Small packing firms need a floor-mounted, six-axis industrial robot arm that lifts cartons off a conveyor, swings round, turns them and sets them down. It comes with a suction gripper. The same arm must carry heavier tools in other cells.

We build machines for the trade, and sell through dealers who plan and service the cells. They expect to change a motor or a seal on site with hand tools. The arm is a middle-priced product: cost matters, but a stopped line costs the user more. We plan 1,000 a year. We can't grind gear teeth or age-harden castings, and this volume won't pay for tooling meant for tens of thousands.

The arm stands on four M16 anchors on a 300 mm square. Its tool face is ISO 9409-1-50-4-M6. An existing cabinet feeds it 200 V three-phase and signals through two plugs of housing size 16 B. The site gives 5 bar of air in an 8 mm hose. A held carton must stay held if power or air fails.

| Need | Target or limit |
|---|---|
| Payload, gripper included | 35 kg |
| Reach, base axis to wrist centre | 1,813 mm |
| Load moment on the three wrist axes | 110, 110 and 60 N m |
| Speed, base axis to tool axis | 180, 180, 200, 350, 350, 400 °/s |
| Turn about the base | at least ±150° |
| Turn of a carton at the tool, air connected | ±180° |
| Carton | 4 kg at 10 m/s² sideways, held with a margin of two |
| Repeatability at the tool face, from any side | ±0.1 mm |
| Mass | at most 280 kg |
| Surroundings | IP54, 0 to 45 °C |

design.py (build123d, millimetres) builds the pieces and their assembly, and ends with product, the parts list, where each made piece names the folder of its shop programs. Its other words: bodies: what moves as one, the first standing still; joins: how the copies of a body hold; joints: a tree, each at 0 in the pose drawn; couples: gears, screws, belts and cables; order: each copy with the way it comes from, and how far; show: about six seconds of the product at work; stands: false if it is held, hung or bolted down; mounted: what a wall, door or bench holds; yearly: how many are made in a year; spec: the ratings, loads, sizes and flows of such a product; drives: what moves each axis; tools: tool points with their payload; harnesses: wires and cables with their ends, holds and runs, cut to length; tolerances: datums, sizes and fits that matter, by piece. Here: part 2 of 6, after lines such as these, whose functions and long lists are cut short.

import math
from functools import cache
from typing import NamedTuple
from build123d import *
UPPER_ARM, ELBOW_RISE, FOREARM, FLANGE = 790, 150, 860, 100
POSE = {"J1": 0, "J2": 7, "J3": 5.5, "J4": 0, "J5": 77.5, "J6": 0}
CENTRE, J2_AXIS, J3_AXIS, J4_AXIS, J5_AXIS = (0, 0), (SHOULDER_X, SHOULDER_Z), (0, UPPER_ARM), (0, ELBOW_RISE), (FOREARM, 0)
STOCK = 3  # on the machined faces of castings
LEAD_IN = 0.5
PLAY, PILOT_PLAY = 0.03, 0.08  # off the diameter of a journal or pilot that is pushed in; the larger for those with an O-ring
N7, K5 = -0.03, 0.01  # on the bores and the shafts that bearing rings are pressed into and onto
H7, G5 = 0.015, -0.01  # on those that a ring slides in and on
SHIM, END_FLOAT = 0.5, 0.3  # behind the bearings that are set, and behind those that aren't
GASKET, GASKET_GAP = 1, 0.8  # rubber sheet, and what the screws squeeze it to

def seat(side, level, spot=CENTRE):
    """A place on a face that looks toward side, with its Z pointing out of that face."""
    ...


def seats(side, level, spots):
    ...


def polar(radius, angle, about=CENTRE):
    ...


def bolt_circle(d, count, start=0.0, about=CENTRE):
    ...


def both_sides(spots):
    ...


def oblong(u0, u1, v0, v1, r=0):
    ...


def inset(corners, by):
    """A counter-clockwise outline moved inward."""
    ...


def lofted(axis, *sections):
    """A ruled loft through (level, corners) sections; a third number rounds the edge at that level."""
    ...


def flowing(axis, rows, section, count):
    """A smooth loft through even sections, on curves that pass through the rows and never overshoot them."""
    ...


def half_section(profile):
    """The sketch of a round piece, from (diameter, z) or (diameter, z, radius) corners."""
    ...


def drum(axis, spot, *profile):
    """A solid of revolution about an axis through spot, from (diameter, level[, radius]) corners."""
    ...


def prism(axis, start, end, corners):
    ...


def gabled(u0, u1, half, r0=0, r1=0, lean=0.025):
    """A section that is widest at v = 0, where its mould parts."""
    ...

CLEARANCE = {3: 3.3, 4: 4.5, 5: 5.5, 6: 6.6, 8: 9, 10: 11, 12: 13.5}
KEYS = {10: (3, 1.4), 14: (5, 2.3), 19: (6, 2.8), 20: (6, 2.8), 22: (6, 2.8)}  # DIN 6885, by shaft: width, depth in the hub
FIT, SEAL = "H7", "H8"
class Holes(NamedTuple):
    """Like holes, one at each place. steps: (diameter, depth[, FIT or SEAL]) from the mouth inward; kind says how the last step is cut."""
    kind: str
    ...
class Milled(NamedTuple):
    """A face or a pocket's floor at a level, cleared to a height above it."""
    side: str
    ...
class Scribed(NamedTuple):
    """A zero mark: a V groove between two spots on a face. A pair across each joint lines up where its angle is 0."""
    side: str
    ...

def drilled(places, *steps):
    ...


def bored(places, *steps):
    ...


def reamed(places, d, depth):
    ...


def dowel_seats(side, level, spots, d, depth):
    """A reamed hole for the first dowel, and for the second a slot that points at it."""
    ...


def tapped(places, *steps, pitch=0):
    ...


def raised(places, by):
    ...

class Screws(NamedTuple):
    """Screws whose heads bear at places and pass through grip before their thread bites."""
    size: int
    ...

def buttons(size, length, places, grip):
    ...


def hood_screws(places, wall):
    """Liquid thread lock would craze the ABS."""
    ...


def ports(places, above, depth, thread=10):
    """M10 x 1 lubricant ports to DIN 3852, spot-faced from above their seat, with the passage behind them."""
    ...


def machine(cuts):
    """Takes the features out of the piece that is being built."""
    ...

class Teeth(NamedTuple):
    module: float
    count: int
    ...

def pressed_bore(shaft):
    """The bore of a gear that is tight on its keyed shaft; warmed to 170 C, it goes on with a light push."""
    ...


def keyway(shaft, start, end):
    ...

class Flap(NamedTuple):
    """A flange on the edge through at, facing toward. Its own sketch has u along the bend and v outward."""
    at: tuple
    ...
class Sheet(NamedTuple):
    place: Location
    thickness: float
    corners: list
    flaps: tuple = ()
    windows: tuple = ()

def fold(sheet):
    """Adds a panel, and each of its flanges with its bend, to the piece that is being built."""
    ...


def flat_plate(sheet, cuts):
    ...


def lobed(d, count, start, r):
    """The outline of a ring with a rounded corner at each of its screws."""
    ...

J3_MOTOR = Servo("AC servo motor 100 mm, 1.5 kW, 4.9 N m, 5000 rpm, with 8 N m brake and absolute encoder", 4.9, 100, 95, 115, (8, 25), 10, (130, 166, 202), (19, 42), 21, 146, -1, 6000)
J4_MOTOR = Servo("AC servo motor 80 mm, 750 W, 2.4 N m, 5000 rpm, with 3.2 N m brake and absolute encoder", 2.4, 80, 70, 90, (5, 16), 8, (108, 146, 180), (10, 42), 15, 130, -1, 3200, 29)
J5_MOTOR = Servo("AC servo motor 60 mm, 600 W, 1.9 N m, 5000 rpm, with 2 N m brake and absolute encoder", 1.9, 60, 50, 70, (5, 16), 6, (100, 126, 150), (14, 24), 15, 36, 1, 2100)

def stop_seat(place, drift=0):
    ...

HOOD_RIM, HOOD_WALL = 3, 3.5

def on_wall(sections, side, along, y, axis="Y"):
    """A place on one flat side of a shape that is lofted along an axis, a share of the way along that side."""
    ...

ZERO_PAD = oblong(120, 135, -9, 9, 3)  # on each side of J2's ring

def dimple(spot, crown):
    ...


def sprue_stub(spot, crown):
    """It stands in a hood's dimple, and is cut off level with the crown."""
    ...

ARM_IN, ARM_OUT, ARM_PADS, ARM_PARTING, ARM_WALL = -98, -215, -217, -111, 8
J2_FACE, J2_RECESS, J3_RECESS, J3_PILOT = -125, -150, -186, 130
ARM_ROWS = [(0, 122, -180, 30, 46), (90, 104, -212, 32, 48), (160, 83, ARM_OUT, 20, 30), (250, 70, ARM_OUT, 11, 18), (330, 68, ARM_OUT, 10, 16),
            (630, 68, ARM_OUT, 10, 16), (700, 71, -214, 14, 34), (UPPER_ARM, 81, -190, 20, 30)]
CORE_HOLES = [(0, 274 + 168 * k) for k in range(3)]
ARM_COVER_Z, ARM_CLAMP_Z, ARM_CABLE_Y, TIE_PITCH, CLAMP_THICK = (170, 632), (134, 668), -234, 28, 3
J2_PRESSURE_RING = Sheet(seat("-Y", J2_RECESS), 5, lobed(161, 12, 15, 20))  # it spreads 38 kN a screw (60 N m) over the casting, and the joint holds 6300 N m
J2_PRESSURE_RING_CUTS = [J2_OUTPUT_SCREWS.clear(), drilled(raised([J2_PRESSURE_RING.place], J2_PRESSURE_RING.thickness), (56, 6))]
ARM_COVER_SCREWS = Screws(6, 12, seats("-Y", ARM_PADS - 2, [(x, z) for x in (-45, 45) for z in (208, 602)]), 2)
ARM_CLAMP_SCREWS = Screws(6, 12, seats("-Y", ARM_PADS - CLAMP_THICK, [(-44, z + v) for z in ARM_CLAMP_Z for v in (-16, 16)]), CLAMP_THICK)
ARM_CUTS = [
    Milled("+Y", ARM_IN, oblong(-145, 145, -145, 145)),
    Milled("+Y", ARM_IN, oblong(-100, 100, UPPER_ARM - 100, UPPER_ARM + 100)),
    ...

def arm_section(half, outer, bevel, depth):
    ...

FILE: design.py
@cache
def upper_arm_form():
    stop_pad = oblong(-42, 38, 182, 228, 16)
    with BuildPart() as form:
        add(flowing("Z", ARM_ROWS, arm_section, 20))
        add(drum("Y", CENTRE, (150, -184), (196, -184, 8), (224, -146, 8), (255, -134, 8), (257, ARM_PARTING), (256, ARM_IN + STOCK)))
        add(drum("Y", J3_AXIS, (90, -193), (126, -193, 10), (165, -160, 14), (168, ARM_PARTING), (167, ARM_IN + STOCK)))
        add(lofted("Y", (ARM_IN - 4, stop_pad), (ARM_IN + STOCK, inset(stop_pad, 1))))
        add(drum("Y", CORE_HOLES[0], (59, ARM_IN - 4), (57, ARM_IN + STOCK)))
        add(lofted("Y", (ARM_PARTING, inset(ZERO_PAD, -0.5)), (ARM_IN + STOCK, ZERO_PAD)))
        for pad in (oblong(-54, 54, 104, 222, 8), oblong(-54, 54, 588, 696, 8)):
            add(lofted("Y", (ARM_OUT + 8, pad), (ARM_PADS - STOCK, inset(pad, 0.6))))
    return form.part


def upper_arm_cores():
    rows = [(64, 108, -204, 32, 48), *ARM_ROWS[1:6], (706, 70, -210, 15, 34)]
    with BuildPart() as core:
        add(flowing("Z", rows, lambda *sizes: inset(arm_section(*sizes), ARM_WALL), 16))
        add(drum("Y", CENTRE, (184, -230), (184, ARM_IN - 22), (258, ARM_IN - 22), (258, ARM_IN)), mode=Mode.SUBTRACT)
        add(prism("Y", ARM_IN, ARM_IN - 34, oblong(-38, 38, 184, 226, 20)), mode=Mode.SUBTRACT)
        add([drum("Y", spot, (38, ARM_IN - 20), (35, ARM_IN + 40)) for spot in CORE_HOLES])
    return [core.part,
            drum("Y", CENTRE, (160, J2_FACE + STOCK), (163, ARM_IN - 7), (235, ARM_IN - 7), (232, ARM_IN + 30)),
            drum("Y", CENTRE, (152, -250), (157, J2_RECESS - STOCK)),
            drum("Y", J3_AXIS, (90, -168), (108, -168, 6), (110, -150), (122, -150), (124, ARM_PARTING), (121, ARM_IN + 40))]


def make_upper_arm():
    with BuildPart() as arm:
        add(upper_arm_form())
        add(upper_arm_cores(), mode=Mode.SUBTRACT)
        machine(ARM_CUTS)
    return arm.part


ARM_COVER_LENGTH, ARM_COVER_SLOPE = ARM_COVER_Z[1] - ARM_COVER_Z[0], 70
ARM_COVER_SIDE = (31 - 6 * (1 - math.cos(math.radians(ARM_COVER_SLOPE)))) / math.sin(math.radians(ARM_COVER_SLOPE))
ARM_COVER = Sheet(seat("-Y", ARM_PADS - 31), 2, oblong(-18, 18, *ARM_COVER_Z),
                  [Flap((x, sum(ARM_COVER_Z) / 2), toward, ARM_COVER_LENGTH, -ARM_COVER_SLOPE, ARM_COVER_SIDE, [Flap((0, ARM_COVER_SIDE), 90, ARM_COVER_LENGTH, ARM_COVER_SLOPE, 21)])
                   for x, toward in ((18, 0), (-18, 180))])
ARM_COVER_CUTS = [ARM_COVER_SCREWS.clear(),  # the small holes take the ties of a user's hoses
                  drilled(seats("-Y", ARM_PADS - 2, [(x, z) for x in (-45, 45) for z in (230, 580)]) + seats("-Y", ARM_PADS - 33, [(x, z) for x in (-11, 11) for z in (254, 556)]), (4, 3))]
ARM_CLAMP = Sheet(seat("-Y", ARM_PADS - 31), CLAMP_THICK, [(-24, -30, 0), (30, -30, 8), (30, 30, 8), (-24, 30, 0)], [Flap((-24, 0), 180, 60, -90, 22, [Flap((0, 22), 90, 60, 90, 20)])],
                  [oblong(x - 1.5, x + 1.5, z - 3.5, z + 3.5, 1) for x, z in both_sides([(-15, TIE_PITCH / 2), (15, TIE_PITCH / 2)])])
TOP_CLAMP = ARM_CLAMP._replace(corners=[*ARM_CLAMP.corners[:3], (12, 30, 0), (12, 33, 0), (-12, 33, 0), (-12, 30, 0), ARM_CLAMP.corners[3]],
                               flaps=[*ARM_CLAMP.flaps, Flap((0, 33), 90, 24, 55, 38)], windows=ARM_CLAMP.windows[1::2])  # its lip turns the harness outward
ARM_CLAMP_CUTS = [ARM_CLAMP_SCREWS._replace(places=ARM_CLAMP_SCREWS.places[:2]).clear().within(Pos(0, 0, ARM_CLAMP_Z[0]))]


def make_j2_pressure_ring():
    return flat_plate(J2_PRESSURE_RING, J2_PRESSURE_RING_CUTS)


def make_arm_cable_cover():
    with BuildPart() as cover:
        fold(ARM_COVER)
        machine(ARM_COVER_CUTS)
    return cover.part


def make_arm_cable_clamp():
    with BuildPart() as clamp:
        fold(ARM_CLAMP)
        machine(ARM_CLAMP_CUTS)
    return clamp.part


def make_top_cable_clamp():
    with BuildPart() as clamp:
        fold(TOP_CLAMP)
        machine(ARM_CLAMP_CUTS)
    return clamp.part


# ---------------------------------------------------------------- J4 gear train: three spur stages in oil
class PinionShaft(NamedTuple):
    """A pinion cut on its shaft; the wheel of the stage before is keyed and shrunk on against its teeth."""
    teeth: Teeth
    wheel: Teeth
    wheel_seat: int
    shoulder_radius: float
    key_length: int
    bearings: tuple  # rear and front: bore, outside, width

    @property
    def journal(self):
        return self.bearings[0][0] + K5 / 2

    @property
    def wheel_start(self):
        return self.teeth.start - self.wheel.end


PAD_X, WALL_X, CASE_X, CASE_FLOOR, CASE_FRONT, FOREARM_X, SPINDLE_END = 88, 104, 116, 170, 194, 200, 204
SPINDLE_D, SPINDLE_TAIL, SPINDLE_BODY, SPINDLE_BORE = 80 + K5, 80 + G5, 82, 44
J4_TEETH, SPINDLE_TEETH = Teeth(1, 20, 0, 14), Teeth(1.5, 92, 26, 53)  # the spindle's and the shafts' levels count from the case's joint face
# At the peak of 380 N m the last two stages bear 1290 MPa on the flanks and 440 at the roots, and the second shaft's shoulder 105 MPa of bending and 45 of torsion.
J4_FIRST = PinionShaft(Teeth(1, 18, 10, 26), Teeth(1, 64, 0, 9), 14, 0.6, 8, ((12, 28, 8), (12, 28, 8)))
J4_SECOND = PinionShaft(Teeth(1.5, 17, 25, 53.5), Teeth(1, 77, 0, 14), 20, 0.8, 10, ((15, 35, 11), (15, 35, 14)))
# The spindle's 25 degree bearings stand back to back, their load centres 118 apart. The housings bear on the outer rings from inside;
# the spindle's screws draw cap and collar against the inner rings from outside, and the shim under the cap sets the preload.
J4_BEARING, J4_BEARING_X, J4_TRACK = (80, 110, 16), (CASE_X - 16, CASE_FLOOR + 4), 90
J4_SEALS, REAR_SEAL_X = ((J4_TRACK, 105, 8), (J4_TRACK, 110, 8)), 89.5
SPINDLE_CAP_X, SPINDLE_REAR, COLLAR_X = 85, 95, J4_BEARING_X[1] + J4_BEARING[2]
WHEEL_LEAD_IN = 1  # it clears the radius at the shaft's shoulder


def third_corner(a, b, from_a, from_b):
    """The spot right of the line from a to b at these distances from its ends."""
    span = math.dist(a, b)
    return polar(from_a, math.degrees(math.atan2(b[1] - a[1], b[0] - a[0]) - math.acos((span**2 + from_a**2 - from_b**2) / (2 * span * from_a))), a)


J4_MOTOR_SPOT = (98, 149)
J4_FIRST_SPOT = polar(J4_TEETH.centres(J4_FIRST.wheel), -67, J4_MOTOR_SPOT)
J4_SECOND_SPOT = third_corner(J4_AXIS, J4_FIRST_SPOT, SPINDLE_TEETH.centres(J4_SECOND.teeth), J4_FIRST.teeth.centres(J4_SECOND.wheel))
J4_SECOND_PHASE = J4_SECOND.teeth.phase(J4_SECOND_SPOT, SPINDLE_TEETH, J4_AXIS, POSE["J4"])
J4_FIRST_PHASE = J4_FIRST.teeth.phase(J4_FIRST_SPOT, J4_SECOND.wheel, J4_SECOND_SPOT, J4_SECOND_PHASE)
J4_MOTOR_PHASE = J4_TEETH.phase(J4_MOTOR_SPOT, J4_FIRST.wheel, J4_FIRST_SPOT, J4_FIRST_PHASE)
J4_FIRST_AT, J4_SECOND_AT = seat("+X", CASE_X, J4_FIRST_SPOT) * Rot(0, 0, J4_FIRST_PHASE), seat("+X", CASE_X, J4_SECOND_SPOT) * Rot(0, 0, J4_SECOND_PHASE)
# The pinion slides onto the motor's keyed shaft, and a screw in the shaft's end draws it against the shoulder: no press works on the motor's bearings or its encoder.
J4_PINION_AT = seat("+X", PAD_X + J4_MOTOR.shoulder, J4_MOTOR_SPOT) * Rot(0, 0, J4_MOTOR_PHASE)
END_WASHER = (4.3, 15, 2)  # bore, outside, thickness
J4_PINION_GRIP = J4_MOTOR.shoulder + J4_TEETH.end + END_WASHER[2] - J4_MOTOR.shaft[1]
SPINDLE_AT = seat("+X", CASE_X)
GEAR_ROOM = CASE_FLOOR - CASE_X
SPINDLE_SPOTS = bolt_circle(62, 8, 22.5)
SPINDLE_SCREWS = Screws(8, 140, seats("-X", SPINDLE_CAP_X, SPINDLE_SPOTS), SPINDLE_END - SPINDLE_CAP_X)
SPINDLE_OUT = [(SPINDLE_TAIL - 4.4, SPINDLE_REAR - CASE_X), (SPINDLE_TAIL, SPINDLE_REAR - CASE_X + 2.2), (SPINDLE_TAIL, 2), (SPINDLE_BODY, 2), (SPINDLE_BODY, SPINDLE_TEETH.start),  # an O-ring lies in the tail's chamfer
               (SPINDLE_TEETH.tip, SPINDLE_TEETH.start), (SPINDLE_TEETH.tip, SPINDLE_TEETH.end), (86, SPINDLE_TEETH.end), (86, GEAR_ROOM + 2), (SPINDLE_D, GEAR_ROOM + 2),
               (SPINDLE_D, SPINDLE_END - CASE_X - 1), (SPINDLE_D - 1, SPINDLE_END - CASE_X)]
SPINDLE_CUTS = [drilled(seats(side, x, SPINDLE_SPOTS), (CLEARANCE[8], 56)).within(SPINDLE_AT) for side, x in (("-X", SPINDLE_REAR), ("+X", SPINDLE_END))]


def plain_bore(d, start, end, lead_in=LEAD_IN):
    return [(d + 2 * lead_in, start), (d, start + lead_in), (d, end - lead_in), (d + 2 * lead_in, end)]


SPINDLE_HOLLOW = plain_bore(SPINDLE_BORE, SPINDLE_REAR - CASE_X, SPINDLE_END - CASE_X)
SPINDLE_CAP_AT, COLLAR_AT = seat("+X", SPINDLE_CAP_X), seat("+X", COLLAR_X)
CAP_WEB, CAP_LONG, COLLAR_LONG = SPINDLE_REAR - SPINDLE_CAP_X, J4_BEARING_X[0] - SHIM - SPINDLE_CAP_X, FOREARM_X - COLLAR_X
SPINDLE_CAP_OUT = [(J4_TRACK - 2, 0), (J4_TRACK, 1), (J4_TRACK, CAP_LONG - 3.5), (J4_TRACK - 4, CAP_LONG)]
SPINDLE_CAP_BORE = [(SPINDLE_BORE + 4, 0), (SPINDLE_BORE, 3), (SPINDLE_BORE, CAP_WEB), (80 + H7, CAP_WEB), (80 + H7, CAP_LONG - LEAD_IN), (81, CAP_LONG)]
SPINDLE_CAP_CUTS = [SPINDLE_SCREWS.clear(CAP_WEB).within(SPINDLE_CAP_AT)]
COLLAR_OUT = [(J4_TRACK - 1, 0), (J4_TRACK, LEAD_IN), (J4_TRACK, COLLAR_LONG - 4), (J4_TRACK - 4.5, COLLAR_LONG)]  # lead-in to ISO 6194
COLLAR_BORE = plain_bore(80 + N7, 0, COLLAR_LONG)


def gear_blank(teeth):
    return [(teeth.tip, teeth.start), (teeth.tip, teeth.end)]


def pinion_shaft_profile(shaft):
    (bore, _, rear), (_, _, front) = shaft.bearings
    teeth, journal, body = shaft.teeth, shaft.journal, shaft.wheel_seat - 0.2
    return [(bore - 1, -rear), (journal, LEAD_IN - rear), (journal, 0), (body, 0), (body, shaft.wheel_start - LEAD_IN), (shaft.wheel_seat, shaft.wheel_start), (shaft.wheel_seat, teeth.start, shaft.shoulder_radius),
            *gear_blank(teeth), (body, teeth.end), (body, GEAR_ROOM), (journal, GEAR_ROOM), (journal, GEAR_ROOM + front - LEAD_IN), (bore - 1, GEAR_ROOM + front)]


def pinion_shaft_seats(side, level, end):
    """The seats of both shafts' rear (0) or front (1) bearings; a relief clears each inner ring. The bearings are tight on their shafts, and slide into these."""
    rings = ((J4_FIRST_SPOT, *J4_FIRST.bearings[end]), (J4_SECOND_SPOT, *J4_SECOND.bearings[end]))
    return [bored([seat(side, level, spot)], (outside + H7 / 3, width + end * END_FLOAT, FIT), (outside - 6, width + 1.5)) for spot, _, outside, width in rings]


def key_seat(shaft):
    """For a square key to DIN 6885 A, at the end of the seat that is furthest from the shoulder."""
    width, depth = KEYS[shaft.wheel_seat]
    return Milled("+X", shaft.wheel_seat / 2 + depth - 0.3 - width, oblong(-width / 2, width / 2, shaft.wheel_start, shaft.wheel_start + shaft.key_length, width / 2 - 0.1), width)


def pinion_shaft(shaft):
    profile = pinion_shaft_profile(shaft)
    with BuildPart() as part:
        revolve(half_section([(0, profile[0][1]), *profile, (0, profile[-1][1])]), Axis.Z)
        machine([key_seat(shaft)])
        add(shaft.teeth.gaps(), mode=Mode.SUBTRACT)
    return part.part


def keyed_gear(teeth, bore, lead_in=LEAD_IN, tight=True):
    with BuildPart() as gear:
        revolve(half_section(gear_blank(teeth) + plain_bore(pressed_bore(bore) if tight else bore, teeth.start, teeth.end, lead_in)[::-1]), Axis.Z)
        add(keyway(bore, teeth.start, teeth.end), mode=Mode.SUBTRACT)
        add(teeth.gaps(), mode=Mode.SUBTRACT)
    return gear.part


def make_j4_pinion():
    return keyed_gear(J4_TEETH, J4_MOTOR.shaft[0], tight=False)


def make_j4_wheel():
    return keyed_gear(J4_FIRST.wheel, J4_FIRST.wheel_seat, WHEEL_LEAD_IN)


def make_j4_second_wheel():
    return keyed_gear(J4_SECOND.wheel, J4_SECOND.wheel_seat, WHEEL_LEAD_IN)


def make_j4_first_shaft():
    return pinion_shaft(J4_FIRST)


def make_j4_second_shaft():
    return pinion_shaft(J4_SECOND)


def make_j4_spindle():
    with BuildPart() as spindle:
        revolve(half_section(SPINDLE_OUT + SPINDLE_HOLLOW[::-1]), Axis.Z)
        machine(SPINDLE_CUTS)
        add(SPINDLE_TEETH.gaps(), mode=Mode.SUBTRACT)
    return spindle.part


def make_j4_spindle_cap():
    with BuildPart() as cap:
        revolve(half_section(SPINDLE_CAP_OUT + SPINDLE_CAP_BORE[::-1]), Axis.Z)
        machine(SPINDLE_CAP_CUTS)
    return cap.part


def make_j4_collar():
    with BuildPart() as collar:
        revolve(half_section(COLLAR_OUT + COLLAR_BORE[::-1]), Axis.Z)
    return collar.part


THRUST_RING_TURN = -12  # a flat faces the second shaft, and lets its bearing pass
THRUST_RING = Sheet(seat("+X", CASE_X, J4_AXIS), 5, lobed(138, 8, THRUST_RING_TURN, 6))
THRUST_RING_SCREWS = Screws(5, 16, seats("+X", CASE_X + THRUST_RING.thickness, bolt_circle(124, 8, THRUST_RING_TURN, J4_AXIS)), THRUST_RING.thickness)
THRUST_RING_CUTS = [THRUST_RING_SCREWS.clear(), drilled(raised([THRUST_RING.place], THRUST_RING.thickness), (102, 6))]


def make_j4_thrust_ring():
    return flat_plate(THRUST_RING, THRUST_RING_CUTS)


# ---------------------------------------------------------------- elbow housing, gear case and their covers
ELBOW_RIGHT, ELBOW_PARTING, ELBOW_LEFT, ELBOW_PAD, PAD_LEFT, J3_FACE, J3_CARRIER_D = -88, -38, 112, 135, 148, -72, 112
GABLE = [(-27, 50, 24), (137, 52, 20), (166, 94, 20), (166, 162, 20), (36, 255, 40), (ELBOW_PARTING, 257, 24), (ELBOW_RIGHT, 198, 20), (ELBOW_RIGHT, 110, 24)]  # y, z
ELBOW_BLOCK = [(73, -66, 0), (101, -66, 10), (189, 22, 8), (189, 47, 4), (110, 47, 0), (110, 95, 0), (62, 95, 5), (38, 68, 0), (73, 31, 0)]
ELBOW_BODY = [(ELBOW_PARTING, ELBOW_BLOCK), (ELBOW_LEFT, inset(ELBOW_BLOCK, 2.8))]
ELBOW_HOOD_RIM = [(-75, -138, 30), (48, -138, 18), (72, -108, 18), (72, 30, 18), (14, 92, 18), (-42, 92, 18), (-75, 66, 18)]
ELBOW_HOOD = [(ELBOW_PARTING + 1, ELBOW_HOOD_RIM), (180, inset(ELBOW_HOOD_RIM, 5))]
CASE_SPOTS = [(-28, 245), (28, 244), (72, 216), (114, 186), (155, 154), (155, 100), (104, 62), (42, 61), (0, 61), (-77, 118), (-77, 176), (-59, 215)]
CASE_DOWELS, CASE_DOWEL = [(148, 165), (-80, 165)], (8, 28)  # they find the case before the bearings do
ELBOW_HOOD_GATE, J3_MARK = (0, -20), 60
EYE_PAD = [(111, 185, 0), (120.5, 200.5, 3), (96, 218, 3), (85, 204, 0)]
EYE_PAD_FORM = [(CASE_X - STOCK, EYE_PAD), (160, inset(EYE_PAD, 1))]
CASE_EYE_AT, SIGHT_GLASS_AT = on_wall(EYE_PAD_FORM, 1, 0.5, 145, "X"), seat("+Y", 164, (134, 136))  # the eye lifts elbow and forearm

J3_MOTOR_SEAT, J4_MOTOR_SEAT = seat("+Y", -35), seat("-X", PAD_X, J4_MOTOR_SPOT)
J3_MOTOR_SCREWS, J4_MOTOR_SCREWS = J3_MOTOR.screws(J3_MOTOR_SEAT), J4_MOTOR.screws(J4_MOTOR_SEAT)
J3_WEB, J3_WEB_BORE, FRICTION_SHIM = 15, 40, 0.2
J3_PRESSURE_RING = Sheet(seat("+Y", J3_FACE + J3_WEB), 8, lobed(95, 12, 15, 40))
J3_OUTPUT_SPOTS = bolt_circle(72, 12, 15)
J3_OUTPUT_SCREWS = Screws(8, 35, seats("+Y", J3_FACE + J3_WEB + J3_PRESSURE_RING.thickness, J3_OUTPUT_SPOTS), J3_WEB + J3_PRESSURE_RING.thickness)
J3_PRESSURE_RING_CUTS = [J3_OUTPUT_SCREWS.clear(), drilled(raised([J3_PRESSURE_RING.place], J3_PRESSURE_RING.thickness), (J3_WEB_BORE, J3_PRESSURE_RING.thickness + 1))]
J3_DOWEL_AT = seat("-Y", J3_FACE, polar(48, 90))
J3_GREASE_IN = seat("-X", -74, (J3_FACE + J3_WEB + J3_PRESSURE_RING.thickness + 2, 0))  # it opens between the ring and the motor; the old grease leaves by the plugs in the upper arm
CASE_SCREWS = Screws(6, 80, seats("+X", CASE_X + 68, CASE_SPOTS), 68, CASE_FRONT - CASE_X - 68)
ELBOW_PLATE_SCREWS = buttons(6, 16, seats("-Y", ELBOW_RIGHT - 4, [(177, 33), (160, 33), (100, -42)]), 4)
ELBOW_HOOD_SCREWS = hood_screws([on_wall(ELBOW_HOOD, 2, 0.19, -21), on_wall(ELBOW_HOOD, 2, 0.18, 124), on_wall(ELBOW_HOOD, -1, 0.75, -26), on_wall(ELBOW_HOOD, 4, 0.5, -26)], HOOD_WALL)
MOTOR_BOX_SCREWS = Screws(5, 10, seats("+Y", PAD_LEFT + 1.5, [(95, 107), (95, 166)]), 1.5)
ELBOW_TIE_AT = on_wall(ELBOW_BODY, 5, 0.8, -26)
ELBOW_TIE_SCREW = Screws(5, 12, raised([ELBOW_TIE_AT], 2), 2)
MOTOR_BOX_EAR_SCREW = Screws(5, 10, [seat("-X", PAD_X - 1.5, (29.5, 203))], 1.5)
J3_STOP = seat("-Y", ELBOW_RIGHT, polar(110, 36))
TOOL_SOCKET_AT, AIR_OUTLET_AT = seats("+Y", ELBOW_PAD, [(99, 14), (99, -25)])
TOOL_SOCKET_SCREWS = Screws(3, 8, [TOOL_SOCKET_AT * Pos(x, 0, 3) for x in (-16.5, 16.5)], 3)
ELBOW_PLUG = seat("+Y", ELBOW_PAD, (72, 70))  # it closes a spare way into the cable room
CASE_PLUGS = [seat("+Y", 164, (152, 113)), seat("+X", CASE_FRONT - 1, (20, 78))]

ELBOW_CUTS = [
    Milled("-Y", ELBOW_RIGHT, oblong(20, 210, -80, 220)),
    Milled("-Y", J3_FACE - 6, oblong(-72, 72, -72, 72, 71), 6),
    bored([seat("-Y", J3_FACE - 6)], (J3_CARRIER_D, 6 + FRICTION_SHIM, FIT), (J3_WEB_BORE, 48)),
    ELBOW_PLATE_SCREWS.thread(),
    *stop_seat(J3_STOP),
    reamed([J3_DOWEL_AT], 8, 12.5),
    Scribed("-Y", ELBOW_RIGHT, polar(102, J3_MARK), polar(124, J3_MARK)),
    bored([J3_MOTOR_SEAT], (J3_MOTOR.pilot, 6, FIT), (93, J3_MOTOR_SEAT.position.Y - J3_FACE - J3_WEB)),
    Holes("skim", raised([J3_MOTOR_SEAT], 5), ((138, 5),)),
    J3_OUTPUT_SCREWS.clear(),
    J3_MOTOR_SCREWS.thread(),
    bored(raised([TOOL_SOCKET_AT], 2), (42, 2), (20, 14)),
    TOOL_SOCKET_SCREWS.thread(),
    tapped(raised([AIR_OUTLET_AT], 2), (24, 2), (16, 14), pitch=1),
    *ports([ELBOW_PLUG], 2, 32),
    MOTOR_BOX_SCREWS.thread(),
    Milled("+X", CASE_X, oblong(-120, 200, 48.5, 290), 12),
    bored([seat("+X", CASE_X, J4_AXIS)], (110 + N7, 16, FIT), (J4_SEALS[0][1], CASE_X - REAR_SEAL_X, SEAL), (96, 36)),
    THRUST_RING_SCREWS.thread(),
    *pinion_shaft_seats("+X", CASE_X, 0),
    CASE_SCREWS.thread(5),
    reamed(seats("+X", CASE_X, CASE_DOWELS), CASE_DOWEL[0], 9.5),
    Milled("-X", PAD_X, oblong(17, 190, 102, 250, 11), 8),
    MOTOR_BOX_EAR_SCREW.thread(),
    bored([J4_MOTOR_SEAT], (J4_MOTOR.pilot, 6, FIT), (26, 29)),
    J4_MOTOR_SCREWS.thread(),
    *ports([J3_GREASE_IN], 2, 30),
    ELBOW_HOOD_SCREWS.thread(),
    ELBOW_TIE_SCREW.thread(2),
]


def wall_slab(corners, rear):
    """A part of the elbow's upright wall, thickest at the parting."""
    plan = [(rear, -100, 0), (CASE_X + STOCK, -100, 0), (CASE_X + STOCK + 4, ELBOW_PARTING, 0), (CASE_X + STOCK, 170, 0), (rear, 170, 0), (rear - 4, ELBOW_PARTING, 0)]
    return prism("X", 60, 140, corners) & prism("Z", 0, 300, plan)


@cache
def elbow_housing_form():
    right = ELBOW_RIGHT - STOCK
    hub = [(-75, -67, 0), (92, -67, 0), (92, 92, 0), *ELBOW_HOOD_RIM[5:]]
    cheek = [(88, -64, 3), (101, -64, 9), (187, 22, 7), (187, 45, 3), (108, 45, 0), (108, 194, 0), (102, 194, 0), (50, 104, 6), (56, 74, 6), (88, 36, 30)]
    pad = [[(77, -62, 0), (99, -62, 6), (x, x - 161, 6), (x, 43, 4), (106, 43, 0), (106, 91, 0), (64, 91, 5), (43, 68, 0), (77, 33, 0)] for x in (160, 124)]
    rib = [[(56 + k, -94 + k, 0), (68.45 - 1.2 * k, -94 + k, 0), (68.45 - 1.2 * k, -66 + k, 0), (90, -66 + k, 0), (90, -55 - k, 0), (56 + k, -55 - k, 0)] for k in (0, 3.3)]
    with BuildPart() as form:
        add(lofted("Y", *ELBOW_BODY))
        add(lofted("Y", (ELBOW_LEFT, pad[0]), (ELBOW_PAD + 1, inset(pad[1], 0.6))))
        add(lofted("Y", (right, cheek), (ELBOW_PARTING, inset(cheek, -1.2))))
        add(lofted("Y", (-70, inset(hub, 0.8)), (ELBOW_PARTING, hub)))
        add(lofted("Y", (ELBOW_PARTING - 6, inset(ELBOW_HOOD_RIM, 1.2)), (ELBOW_PARTING, inset(ELBOW_HOOD_RIM, 1))))
        add(drum("Y", CENTRE, (129, J3_FACE - 6 - STOCK), (134, ELBOW_PARTING), (133, -35 + STOCK)))
        add(wall_slab([(right, 44, 0), (ELBOW_PARTING, 30, 0), (104, 34, 0), *GABLE[1:5], (ELBOW_PARTING, 257, 0), (right, 196, 0)], WALL_X))
        add(wall_slab([(-72, 70, 0), (ELBOW_PARTING, 60, 0), (130, 64, 0), (PAD_LEFT, 98, 0), (PAD_LEFT, 173, 0), (128, 194, 0), (40, 215, 0), (ELBOW_PARTING, 217, 0), (-72, 180, 0)], PAD_X - 2))
        add(lofted("Y", (ELBOW_PARTING, rib[0]), (ELBOW_PAD - 2, rib[1])))
        for lug in (oblong(-71.45, -60, -98, -76), oblong(-25, -3, 77, 88.45)):
            add(lofted("Y", (ELBOW_PARTING, lug), (-16, inset(lug, 0.5))))
    return form.part


def elbow_housing_cores():
    room = [(58, -57, 0), (98, -57, 4), (178, 24, 4), (178, 37, 4), (80, 37, 22), (80, 84, 0), (63, 84, 0), (48, 67, 0), (48, 50, 0)]
    with BuildPart() as core:
        add(prism("Y", -30, 103, room))
        add(prism("Y", 100, 126, oblong(60, 114, -38, 30, 6)))
        add(prism("Z", -24, 20, [(94, -100, 0), (200, -100, 0), (200, -52, 0), (150, -52, 20), (128, -20, 0), (94, -20, 0)]))
        add(prism("Z", 70, 100, oblong(52, 79, -14, 64, 8)))
    return [core.part, drum("X", J4_AXIS, (90, 58), (90, 135))]


def make_elbow_housing():
    with BuildPart() as housing:
        add(elbow_housing_form())
        add(elbow_housing_cores(), mode=Mode.SUBTRACT)
        machine(ELBOW_CUTS)
    return housing.part


GEAR_CASE_CUTS = [
    Milled("-X", CASE_X, inset(GABLE, -15)),
    Milled("-X", CASE_FLOOR, [(u, v, 11) for u, v, _ in inset(GABLE, 19)], 5),
    bored([seat("-X", CASE_X, J4_AXIS)], (SPINDLE_TEETH.tip + 3, GEAR_ROOM)),  # the walls are cleared round the two largest wheels
    bored([seat("-X", CASE_X, J4_SECOND_SPOT)], (J4_SECOND.wheel.tip + 3, J4_SECOND.teeth.start + 2)),
    *pinion_shaft_seats("-X", CASE_FLOOR, 1),
    *dowel_seats("-X", CASE_X, CASE_DOWELS, CASE_DOWEL[0], 20),
    *(Milled("-X", CASE_X + 2, oblong(y - 10, y + 10, 130, 146, 4.5), 2) for y in (ELBOW_RIGHT - 5, 171)),  # pry slots
    Milled("+X", FOREARM_X - 1, oblong(-70, 70, ELBOW_RISE - 70, ELBOW_RISE + 70)),
    bored([seat("+X", FOREARM_X - 1, J4_AXIS)], (110 + 2 * H7, FOREARM_X - 1 - COLLAR_X, SEAL), (110 + N7, FOREARM_X - 1 - J4_BEARING_X[1]), (102, 30)),
    Scribed("+X", FOREARM_X - 1, polar(54, 90, J4_AXIS), polar(64, 90, J4_AXIS)),
    tapped(raised([SIGHT_GLASS_AT], 3), (24, 3), (16, 17), pitch=1.5),
    tapped([CASE_EYE_AT], (8, 15)),
    drilled(seats("-X", CASE_X, CASE_SPOTS), (CLEARANCE[6], CASE_SCREWS.grip)),
    CASE_SCREWS.clear(1),
    *ports(CASE_PLUGS, 2, 26),
    tapped(seats("-Y", ELBOW_RIGHT, [(165, 134 + 13 * k) for k in range(3)]), (5, 9)),  # for the user's valve bracket
]


@cache
def j4_gear_case_form():
    room = [(u, v, 11) for u, v, _ in inset(GABLE, 16.5)]
    with BuildPart() as form:
        add(lofted("X", (CASE_X - STOCK, GABLE), (CASE_FRONT, inset(GABLE, 1.6), 3)))
        add(lofted("X", *EYE_PAD_FORM))
        add(drum("X", J4_AXIS, (130, CASE_FRONT - 1), (121, FOREARM_X + 1)))
        add(lofted("X", (CASE_X - STOCK, room), (CASE_FLOOR - STOCK, inset(room, 1.6))), mode=Mode.SUBTRACT)
        add(drum("X", J4_AXIS, (97, CASE_FLOOR - 5), (95, FOREARM_X + 2)), mode=Mode.SUBTRACT)
    return form.part


def make_j4_gear_case():
    with BuildPart() as case:
        add(j4_gear_case_form())
        machine(GEAR_CASE_CUTS)
    return case.part


@cache
def elbow_hood_form(wall=0):
    (y0, rim), (y1, end) = ELBOW_HOOD
    return lofted("Y", (y0, inset(rim, wall)), (y1 - wall, inset(end, wall), 10 - wall)) - dimple(ELBOW_HOOD_GATE, y1 - wall)


def elbow_hood_openings():
    notch = [(56, -67, 0), (90, -67, 0), (90, 84, 0), (50, 84, 0), (31, 62, 0)]
    return [lofted("Y", (ELBOW_HOOD[0][0], inset(notch, -7.4)), (ELBOW_PAD + 2, inset(notch, 1.8)))]  # its edges lean 3 degrees, as the mould parts along them


ELBOW_HOOD_CUTS = [drilled(raised(ELBOW_HOOD_SCREWS.places, 1), (6.5, HOOD_WALL + 2))]


def make_elbow_hood():
    with BuildPart() as hood:
        add([elbow_hood_form(), sprue_stub(ELBOW_HOOD_GATE, ELBOW_HOOD[-1][0])])
        add(elbow_hood_form(HOOD_WALL), mode=Mode.SUBTRACT)
        add(elbow_hood_openings(), mode=Mode.SUBTRACT)
        machine(ELBOW_HOOD_CUTS)
    return hood.part


ELBOW_PLATE = Sheet(seat("-Y", ELBOW_RIGHT), ELBOW_PLATE_SCREWS.grip,
                    [(62, -64, 3), (140, -64, 6), (206, 14, 8), (236, 18, 12), (254, 48, 14), (246, 68, 5),
                     (234, 68, 0), (234, 73, 0), (208, 73, 0), (208, 68, 0), (196, 68, 4), (190, 45, 4), (76, 45, 3), (90, 0, 80)], [Flap((221, 73), 90, 26, 70, 28)])
ELBOW_PLATE_CUTS = [ELBOW_PLATE_SCREWS.clear()]
ELBOW_TIE = Sheet(ELBOW_TIE_AT, 2, [(-7, -16, 0), (8, -16, 0), (8, 8, 3), (-7, 8, 3)], [Flap((0.5, -16), -90, 15, -90, 32)])
ELBOW_TIE_CUTS = [ELBOW_TIE_SCREW.clear()]
BOX_REAR, BOX_FRONT, BOX_STEP, BOX_RIGHT, BOX_LEFT, BOX_TOP, BOX_DEEP, BOX_NOSE = -125, 98, 76, 42, PAD_LEFT - 1.5, 222, 119, 35.5
BOX_LONG, BOX_SHORT = (BOX_FRONT - BOX_REAR) / 2, (BOX_STEP - BOX_REAR) / 2  # half of each side
BOX_EAR = BOX_REAR + BOX_SHORT - PAD_X + 3
BOX_END = [(-BOX_NOSE, 0, 0), (BOX_NOSE, 0, 0), (BOX_NOSE, 12, 2), (-17, 22.5, 4), (-BOX_NOSE, 43, 1)]
BOX_SIDE = [(-BOX_LONG, 0, 0), (BOX_LONG, 0, 0), (BOX_LONG + 4, 50, 4), (BOX_LONG + 4, BOX_DEEP, 4), (-BOX_LONG, BOX_DEEP, 3)]
BOX_EAR_SIDE = [(-BOX_SHORT, 0, 0), (BOX_SHORT, 0, 0), (BOX_SHORT, BOX_DEEP, 3), (-BOX_SHORT, BOX_DEEP, 3), (-BOX_SHORT, 30, 2), (BOX_EAR, 30, 0), (BOX_EAR, 8, 0), (-BOX_SHORT, 8, 2)]
MOTOR_BOX = Sheet(seat("+Z", BOX_TOP - 1.5), 1.5, oblong(BOX_REAR, BOX_FRONT, BOX_RIGHT, BOX_LEFT),
                  [Flap((BOX_FRONT, BOX_LEFT - BOX_NOSE), 0, 2 * BOX_NOSE, -90, shape=BOX_END), Flap((BOX_REAR, (BOX_RIGHT + BOX_LEFT) / 2), 180, BOX_LEFT - BOX_RIGHT, -90, BOX_DEEP),
                   Flap((BOX_REAR + BOX_SHORT, BOX_RIGHT), -90, 2 * BOX_SHORT, -90, flaps=[Flap((BOX_EAR, 19), 180, 22, 90, 14)], shape=BOX_EAR_SIDE),
                   Flap((BOX_REAR + BOX_LONG, BOX_LEFT), 90, 2 * BOX_LONG, -90, shape=BOX_SIDE)])
MOTOR_BOX_CUTS = [MOTOR_BOX_SCREWS.clear(), MOTOR_BOX_EAR_SCREW.clear()]


def make_j3_pressure_ring():
    return flat_plate(J3_PRESSURE_RING, J3_PRESSURE_RING_CUTS)


def make_elbow_cable_plate():
    with BuildPart() as plate:
        fold(ELBOW_PLATE)
        machine(ELBOW_PLATE_CUTS)
    return plate.part


def make_elbow_tie_plate():
    with BuildPart() as plate:
        fold(ELBOW_TIE)
        machine(ELBOW_TIE_CUTS)
    return plate.part


def make_j4_motor_cover():
    with BuildPart() as box:
        fold(MOTOR_BOX)
        machine(MOTOR_BOX_CUTS)
    return box.part


# ---------------------------------------------------------------- J5 gear train: hypoid gearbox, pinion, two idlers and wheel
GEAR_SIDE, GEAR_FLOOR, GEAR_SPACE, FORK_IN, MOTOR_SIDE = -82, -66, 25, -41, 50
J5_TEETH, IDLER_TEETH, J5_WHEEL_TEETH = Teeth(2.5, 17, 1.2, 23.8), Teeth(2.5, 23, 1.1, 23.9), Teeth(2.5, 34, 1.2, 23.8)  # from the gear room's floor
# Each mesh is turned through and set to 0.04 at its tightest tooth, from the wheel back, before the cover goes on: by the two idlers' eccentric pins, then by the gearbox's eccentric bush.
THROW, THROW_STOCK = 0.2, 0.5  # each stands at the middle of its stroke; the eccentric is ground out of this much on the diameter
IDLER_X = [FOREARM - J5_WHEEL_TEETH.centres(IDLER_TEETH) - k * IDLER_TEETH.centres(IDLER_TEETH) for k in (0, 1)]
IDLER_SPOTS, HYPOID_SPOT = [(x, 0) for x in IDLER_X], (IDLER_X[1] - IDLER_TEETH.centres(J5_TEETH), 0)
PIN_SPOTS, BUSH_SPOT = [(x, -THROW) for x in IDLER_X], (HYPOID_SPOT[0], -THROW)
IDLER_PHASE = IDLER_TEETH.phase(IDLER_SPOTS[0], J5_WHEEL_TEETH, J5_AXIS, -POSE["J5"])
IDLER_PHASES = [IDLER_PHASE, IDLER_TEETH.phase(IDLER_SPOTS[1], IDLER_TEETH, IDLER_SPOTS[0], IDLER_PHASE)]
IDLERS_AT = [seat("-Y", GEAR_FLOOR, spot) * Rot(0, 0, phase) for spot, phase in zip(IDLER_SPOTS, IDLER_PHASES)]

J5_PINION_AT = seat("-Y", GEAR_FLOOR, HYPOID_SPOT) * Rot(0, 0, J5_TEETH.phase(HYPOID_SPOT, IDLER_TEETH, IDLER_SPOTS[1], IDLER_PHASES[1]))
J5_WHEEL_AT = seat("-Y", GEAR_FLOOR)
PINS_AT, BUSH_AT = seats("-Y", GEAR_FLOOR, PIN_SPOTS), seat("-Y", FORK_IN, BUSH_SPOT)
HYPOID_SHAFT, HYPOID_PILOT, HYPOID_NECK, HYPOID_HALF = 20, 50, 67.5, 40
J5_MOTOR_SEAT = seat("-X", HYPOID_SPOT[0] - HYPOID_NECK, (2, -12))
J5_MOTOR_SCREWS = J5_MOTOR.screws(J5_MOTOR_SEAT)
HYPOID_SCREWS = Screws(8, 30, seats("-Y", FORK_IN - 15, both_sides([(HYPOID_SPOT[0] + x, 33) for x in (-29, 29)])), 15, FORK_IN - 15 - GEAR_FLOOR)
BUSH_D, BUSH_RIM, BUSH_LONG = 58, 64, 24.7
BUSH_OUT = [(BUSH_RIM, 0), (BUSH_RIM, 3), (BUSH_D + G5, 3), (BUSH_D + G5, BUSH_LONG - 1), (BUSH_D - 1, BUSH_LONG)]  # the gearbox's screws clamp its rim
BUSH_BORE, BUSH_SEAT = plain_bore(HYPOID_PILOT - THROW_STOCK, 0, BUSH_LONG, 1), [(HYPOID_PILOT, 0), (HYPOID_PILOT, BUSH_LONG)]
BUSH_CUTS = [Milled("+Z", BUSH_LONG - 3, oblong(-3, 3, -36, 36, 2.9), 3)]  # for a hook spanner
NEEDLES, PIN_SEAT, PIN_SUNK = (25, 33, 20), 20, 8
PIN_END, IDLER_RACE = GEAR_SPACE + PIN_SUNK - 1, NEEDLES[1] + 0.01
PIN_OUT = [(PIN_SEAT - 1.5, LEAD_IN - PIN_SUNK), (PIN_SEAT + G5, 1.5 - PIN_SUNK), (PIN_SEAT + G5, 0), (NEEDLES[0] + THROW_STOCK, 0), (NEEDLES[0] + THROW_STOCK, GEAR_SPACE - 0.2),
           (PIN_SEAT + G5, GEAR_SPACE - 0.2), (PIN_SEAT + G5, PIN_END - 1), (PIN_SEAT - 1.5, PIN_END)]
PIN_RACE = [(NEEDLES[0] + G5 / 2, z) for _, z in PIN_OUT[3:5]]
PIN_SCREWS = Screws(5, 40, raised(PINS_AT, PIN_END - 8), PIN_END - 8 + PIN_SUNK, 8)
PIN_CUTS = [PIN_SCREWS._replace(places=PIN_SCREWS.places[:1]).clear().within(PINS_AT[0]), Milled("+Z", PIN_END - 2, oblong(-15, 15, -2.5, 2.5, 2.4), 2)]  # the slot takes a two-pronged key
IDLER_BORE = plain_bore(IDLER_RACE, IDLER_TEETH.start, IDLER_TEETH.end)
# The wrist runs in both cheeks, 99 apart: a crossed roller bearing, clamped on both rings, holds it beside the wheel, and a sealed ball bearing floats in the inner plate.
J5_BEARING, J5_BEARING_Y, J5_SUPPORT, J5_SUPPORT_Y = (60, 90, 13), -49, (50, 65, 7), 40
J5_SEAL, J5_SHOULDER, J5_FACE, J5_JOURNAL, RETAINER_D = (70, 82, 7), -40, -59, J5_BEARING[0] + G5, 112
J5_RING_END, RETAINER_LONG = GEAR_FLOOR - J5_BEARING_Y + J5_BEARING[2], J5_SHOULDER - J5_BEARING_Y
J5_SEAT_FLOOR, J5_NIP = J5_BEARING_Y - J5_BEARING[2] - SHIM, 0.05  # seat, spigot and outer ring are measured, and the shim under the ring is chosen for this nip within 0.02
J5_SPOTS = bolt_circle(44, 10)
J5_WHEEL_SCREWS = Screws(8, 35, seats("-Y", J5_FACE - 19, J5_SPOTS[1:]), 19)  # 16 kN each (21 N m): 75 MPa on the face, which holds 470 N m
J5_DOWEL_AT = seat("-Y", J5_FACE, J5_SPOTS[0]) * Rot(0, 0, 90)  # the bearing's bore centres the wheel, and one diamond dowel clocks it
J5_WHEEL_OUT = [(J5_JOURNAL - 1, GEAR_FLOOR - J5_FACE), (J5_JOURNAL, GEAR_FLOOR - J5_FACE + LEAD_IN), (J5_JOURNAL, J5_RING_END + SHIM), (68, J5_RING_END + SHIM), (68, J5_WHEEL_TEETH.start), *gear_blank(J5_WHEEL_TEETH)]
J5_WHEEL_BORE = [(16, GEAR_FLOOR - J5_FACE), (16, 12), (60, 12), (60, J5_WHEEL_TEETH.end - LEAD_IN), (61, J5_WHEEL_TEETH.end)]
J5_WHEEL_CUTS = [cut.within(J5_WHEEL_AT) for cut in (J5_WHEEL_SCREWS.clear(), reamed(raised([J5_DOWEL_AT], J5_WHEEL_SCREWS.grip), 8, J5_WHEEL_SCREWS.grip + 2))]
RETAINER_AT, SLEEVE_AT = seat("+Y", J5_BEARING_Y, J5_AXIS), seat("+Y", J5_BEARING_Y)
RETAINER_SCREWS = Screws(4, 12, seats("+Y", J5_SHOULDER - 4, bolt_circle(100, 12, 15, J5_AXIS)), 3 + J5_NIP, 4)
RETAINER_OUT = [(J5_BEARING[1] - 1, 0), (J5_BEARING[1] - PLAY, LEAD_IN), (J5_BEARING[1] - PLAY, 2), (RETAINER_D, 2), (RETAINER_D, RETAINER_LONG - 1), (RETAINER_D - 2, RETAINER_LONG)]
RETAINER_BORE = [(J5_SEAL[1] + 1, 0), (J5_SEAL[1], 1), (J5_SEAL[1], RETAINER_LONG - 1), (78, RETAINER_LONG - 1), (78, RETAINER_LONG)]
RETAINER_CUTS = [RETAINER_SCREWS.clear().within(RETAINER_AT)]
SLEEVE_OUT = [(J5_SEAL[0] - 4, 0), (J5_SEAL[0], 3), (J5_SEAL[0], RETAINER_LONG - LEAD_IN), (J5_SEAL[0] - 1, RETAINER_LONG)]
SLEEVE_BORE = plain_bore(J5_JOURNAL + N7, 0, RETAINER_LONG)


def make_j5_pinion():
    return keyed_gear(J5_TEETH, HYPOID_SHAFT)


def make_j5_idler():
    with BuildPart() as idler:
        revolve(half_section(gear_blank(IDLER_TEETH) + IDLER_BORE[::-1]), Axis.Z)
        add(IDLER_TEETH.gaps(), mode=Mode.SUBTRACT)
    return idler.part


def make_j5_idler_pin():
    with BuildPart() as pin:
        revolve(half_section([(0, PIN_OUT[0][1]), *PIN_OUT[:2], *PIN_OUT[-2:], (0, PIN_END)]), Axis.Z)
        add(drum("Z", (0, THROW), *PIN_RACE))
        machine(PIN_CUTS)
    return pin.part


def make_j5_eccentric_bush():
    with BuildPart() as bush:
        revolve(half_section(BUSH_OUT + BUSH_BORE[::-1]), Axis.Z)
        add(drum("Z", (0, THROW), *BUSH_SEAT), mode=Mode.SUBTRACT)
        machine(BUSH_CUTS)
    return bush.part


def make_j5_bearing_retainer():
    with BuildPart() as retainer:
        revolve(half_section(RETAINER_OUT + RETAINER_BORE[::-1]), Axis.Z)
        machine(RETAINER_CUTS)
    return retainer.part


def make_j5_seal_sleeve():
    with BuildPart() as sleeve:
        revolve(half_section(SLEEVE_OUT + SLEEVE_BORE[::-1]), Axis.Z)
    return sleeve.part


def make_j5_wheel():
    with BuildPart() as wheel:
        revolve(half_section(J5_WHEEL_OUT + J5_WHEEL_BORE[::-1]), Axis.Z)
        machine(J5_WHEEL_CUTS)
        add(J5_WHEEL_TEETH.gaps(), mode=Mode.SUBTRACT)
    return wheel.part


# ---------------------------------------------------------------- forearm and its covers
FORK_X, NOSE_X, GEAR_COVER_Y, MOTOR_COVER_Y, TIE_BOSS_Y, ROOM_END = 748, 925, -102, 68, -11, 724
# A bulkhead parts the hose's open way from the motor room, which is sealed as one with the wrist
BULKHEAD, COVER_FACE, CABLE_SEAL_SPOT = (446, 460), MOTOR_SIDE + GASKET_GAP, (24, 17)
SEAL_NOTCH = oblong(CABLE_SEAL_SPOT[0] - 12, MOTOR_SIDE, CABLE_SEAL_SPOT[1] - 10, CABLE_SEAL_SPOT[1] + 10)  # y, z
# along the forearm: x, right side, left side, half height, right and left corner radius
FOREARM_ROWS = [(FOREARM_X - 4, -57, 57, 56, 53, 53), (235, -57, 57, 56, 52, 50), (330, -56, 55, 55, 48, 10), (425, -57, 55, 55, 42, 8),
                (535, -87, 55, 59, 8, 8), (620, -87, 55, 59, 7, 8), (NOSE_X + 5, -87, 55, 59, 7, 8)]
GEAR_COVER = [(526, -59, 24), (NOSE_X - 31, -59, 20), (NOSE_X, -28, 20), (NOSE_X, 28, 20), (NOSE_X - 31, 59, 20), (526, 59, 24)]
GEAR_POCKET = [(560, -47, 20), (FOREARM + 47, -47, 46.5), (FOREARM + 47, 47, 46.5), (560, 47, 20)]
MOTOR_COVER = [(454, -56, 6), (742, -56, 8), (756, -42, 12), (FOREARM + 42, -42, 41), (FOREARM + 42, 42, 41), (756, 42, 12), (742, 56, 8), (454, 56, 6)]
MOTOR_CROWN = [(456, -41, 10), (FOREARM + 41, -41, 40), (FOREARM + 41, 41, 40), (456, 41, 10)]
COVER_ROOM, LID_WINDOW = inset(MOTOR_CROWN, 8), oblong(776, 849, -17, 17, 8)
LID_SPOTS, COVER_BOSS_SPOTS = (both_sides([(x, 27) for x in row]) for row in ((793, 856), (730,)))
HOSE_HOLE, GEAR_COVER_DOWELS = (415, 0), [(551, 0), (916, 0)]

GEAR_COVER_SCREWS = Screws(5, 16, seats("-Y", GEAR_SIDE - 6, both_sides([(534, 28), (548, 51), *((584 + 61 * k, 52.5) for k in range(5)), (886, 52), (914, 28)])), 6, GEAR_SIDE - GEAR_COVER_Y - 6)
MOTOR_COVER_SCREWS = Screws(5, 16, seats("+Y", MOTOR_SIDE + 6, both_sides([(462, 50), *((514 + 74 * k, 50) for k in range(4))])), 6, 1)
COVER_BOSS_SCREWS = Screws(5, 35, seats("+Y", MOTOR_SIDE + 14, COVER_BOSS_SPOTS), MOTOR_SIDE + 14 - J5_SUPPORT_Y, MOTOR_COVER_Y - MOTOR_SIDE - 14)
COVER_NOSE_SCREWS = Screws(3, 12, seats("+Y", MOTOR_SIDE + 6.5, both_sides([(838, 37.5)])), 6.5, MOTOR_COVER_Y - MOTOR_SIDE - 6.5)
HOSE_PLATE_SCREWS = Screws(5, 10, seats("+Y", MOTOR_SIDE + 2, both_sides([(324, 41), (386, 41), (446, 41)])), 2)
LID_SCREWS = buttons(5, 8, seats("+Y", MOTOR_COVER_Y + GASKET_GAP + 1.5, LID_SPOTS), GASKET_GAP + 1.5)
INNER_PLATE_SCREWS = Screws(6, 20, seats("+Y", J5_SUPPORT_Y + 4, [(737, z) for z in (-14, 0, 14)]), 4, MOTOR_SIDE - J5_SUPPORT_Y - 4)
INNER_PLATE_DOWELS = both_sides([(738, 35)])
TIE_PLATE_SCREWS = Screws(5, 12, seats("+Y", TIE_BOSS_Y + 2, [(390, -16), (390, 16)]), 2)
GEAR_COVER_PLUGS = seats("-Y", GEAR_COVER_Y + 1, both_sides([(671, 31), (FOREARM + 10, 31)]))

FOREARM_CUTS = [
    Milled("-Y", GEAR_SIDE, oblong(480, 950, -75, 75)),
    Milled("-Y", GEAR_FLOOR, GEAR_POCKET, GEAR_FLOOR - GEAR_SIDE),
    bored(PINS_AT, (PIN_SEAT, PIN_SUNK, FIT)),
    PIN_SCREWS.thread(),
    bored([seat("-Y", GEAR_FLOOR, BUSH_SPOT)], (BUSH_D, 30, FIT)),
    tapped(seats("-Y", GEAR_SIDE, both_sides([(517, 32)])), (5, 10)),  # for the user's hose clips
    HYPOID_SCREWS.clear(),
    GEAR_COVER_SCREWS.thread(),
    reamed(seats("-Y", GEAR_SIDE, GEAR_COVER_DOWELS), 6, 11.5),
    Milled("+Y", MOTOR_SIDE, oblong(313, 800, -100, 100)),
    Milled("+Y", FORK_IN, oblong(FORK_X + 12, 950, -80, 80), 7),
    Milled("+Y", FORK_IN, oblong(HYPOID_SPOT[0] - 44, ROOM_END - 1, -42, 42, 11), 5),
    bored([seat("+Y", FORK_IN, BUSH_SPOT)], (BUSH_RIM + 1, 3)),
    bored([seat("+Y", FORK_IN, J5_AXIS)], (RETAINER_D + 0.5, 6 + J5_NIP), (J5_BEARING[1], FORK_IN - J5_SEAT_FLOOR, FIT), (82, 26)),
    RETAINER_SCREWS.thread(),
    Milled("+Y", J5_SUPPORT_Y, oblong(ROOM_END - 12, FORK_X + 24, -44.2, 44.2, 11), 10),
    reamed(seats("+Y", J5_SUPPORT_Y, INNER_PLATE_DOWELS), 8, 15),
    INNER_PLATE_SCREWS.thread(),
    Milled("+Y", SEAL_NOTCH[0][0], oblong(BULKHEAD[0] - 10, BULKHEAD[1] + 10, SEAL_NOTCH[0][1], SEAL_NOTCH[2][1], 8.5), MOTOR_SIDE - SEAL_NOTCH[0][0]),
    Milled("+Y", TIE_BOSS_Y, oblong(370, 410, -31, 31, 11), 5),
    MOTOR_COVER_SCREWS.thread(),
    COVER_BOSS_SCREWS.thread(4),
    HOSE_PLATE_SCREWS.thread(8),
    TIE_PLATE_SCREWS.thread(1),
    Milled("-X", FOREARM_X, oblong(-70, 70, -70, 70)),
    bored([seat("-X", FOREARM_X)], (SPINDLE_D + PLAY, SPINDLE_END - FOREARM_X, FIT)),
    SPINDLE_SCREWS.thread(3),
    Scribed("-X", FOREARM_X, (0, 50), (0, 60)),
]


@cache
def forearm_form():
    fork = oblong(FORK_X, 1000, FORK_IN + STOCK + 1.5, 100, 10)
    with BuildPart() as form:
        add(flowing("X", FOREARM_ROWS, gabled, 30))
        add(lofted("Z", (-70, inset(fork, -1.5)), (0, fork), (70, inset(fork, -1.5))), mode=Mode.SUBTRACT)
        add(prism("Y", -100, 100, [(FOREARM_X - 3.8, 0, 0), (FOREARM_X - 2.4, -70, 0), (NOSE_X - 42, -70, 0), (NOSE_X, -28, 20), (NOSE_X + 0.6, 0, 0), (NOSE_X, 28, 20), (NOSE_X - 42, 70, 0),
                                   (FOREARM_X - 2.4, 70, 0)]), mode=Mode.INTERSECT)
    return form.part


def forearm_cores():
    rows = [(228, -50, 47, 49, 45, 44), (330, -49, 39, 48, 42, 12), (470, -52, 37, 49, 30, 8), (550, -38, 36, 50, 8, 8), (ROOM_END, -38, 36, 50, 8, 8)]
    with BuildPart() as core:
        add(flowing("X", rows, gabled, 16))
        add(drum("X", CENTRE, (SPINDLE_BORE, FOREARM_X - 12), (SPINDLE_BORE, 240)))
        add(prism("Y", 10, 62, oblong(333, BULKHEAD[1], -33, 33, 10)))
        add(prism("Y", 10, 62, oblong(BULKHEAD[0] + 1, ROOM_END - 0.5, -44, 44, 4)))
        add(prism("X", *BULKHEAD, oblong(-70, 56, -70, 70)), mode=Mode.SUBTRACT)
        add(prism("Y", -60, TIE_BOSS_Y + STOCK, oblong(382, 398, -24, 24, 7)), mode=Mode.SUBTRACT)
    return [core.part, prism("Y", -95, GEAR_FLOOR - 2, inset(GEAR_POCKET, 2))]


def make_forearm():
    with BuildPart() as forearm:
        add(forearm_form())
        add(forearm_cores(), mode=Mode.SUBTRACT)
        machine(FOREARM_CUTS)
    return forearm.part


GEAR_COVER_CUTS = [
    Milled("+Y", GEAR_SIDE, oblong(510, 940, -70, 70)),
    Milled("+Y", GEAR_FLOOR - GEAR_SPACE, oblong(630, FOREARM, -37, 37, 11), 9),
    bored([seat("+Y", GEAR_SIDE, J5_AXIS)], (J5_WHEEL_TEETH.tip + 4, GEAR_SIDE - GEAR_FLOOR + GEAR_SPACE)),
    bored(seats("+Y", GEAR_FLOOR - GEAR_SPACE, PIN_SPOTS), (PIN_SEAT, PIN_SUNK - LEAD_IN, FIT)),
    *dowel_seats("+Y", GEAR_SIDE, GEAR_COVER_DOWELS[::-1], 6, 9.5),
    *(Milled("+Y", GEAR_SIDE - 2, oblong(728, 744, z - 10, z + 10, 4.5), 2) for z in (-65, 65)),  # pry slots
    GEAR_COVER_SCREWS.clear(),
    *ports(GEAR_COVER_PLUGS, 1, 0, 13),
]


@cache
def j5_gear_cover_form():
    crown = [(578, -45, 12), *inset(GEAR_COVER, 14)[1:5], (578, 45, 12)]
    sump, room = oblong(588, 642, -36, 36, 10), oblong(620, FOREARM + 30, -34, 34, 12)
    with BuildPart() as form:
        add(lofted("Y", (GEAR_SIDE + STOCK, GEAR_COVER), (GEAR_SIDE - 8, inset(GEAR_COVER, 0.3)), (GEAR_COVER_Y, crown)))
        add(lofted("Y", (GEAR_SIDE + STOCK, sump), (GEAR_COVER_Y + 6, inset(sump, 2), 3)), mode=Mode.SUBTRACT)
        add(lofted("Y", (GEAR_SIDE + STOCK, room), (GEAR_FLOOR - GEAR_SPACE + 2, inset(room, 1))), mode=Mode.SUBTRACT)
    return form.part


def make_j5_gear_cover():
    with BuildPart() as cover:
        add(j5_gear_cover_form())
        machine(GEAR_COVER_CUTS)
    return cover.part
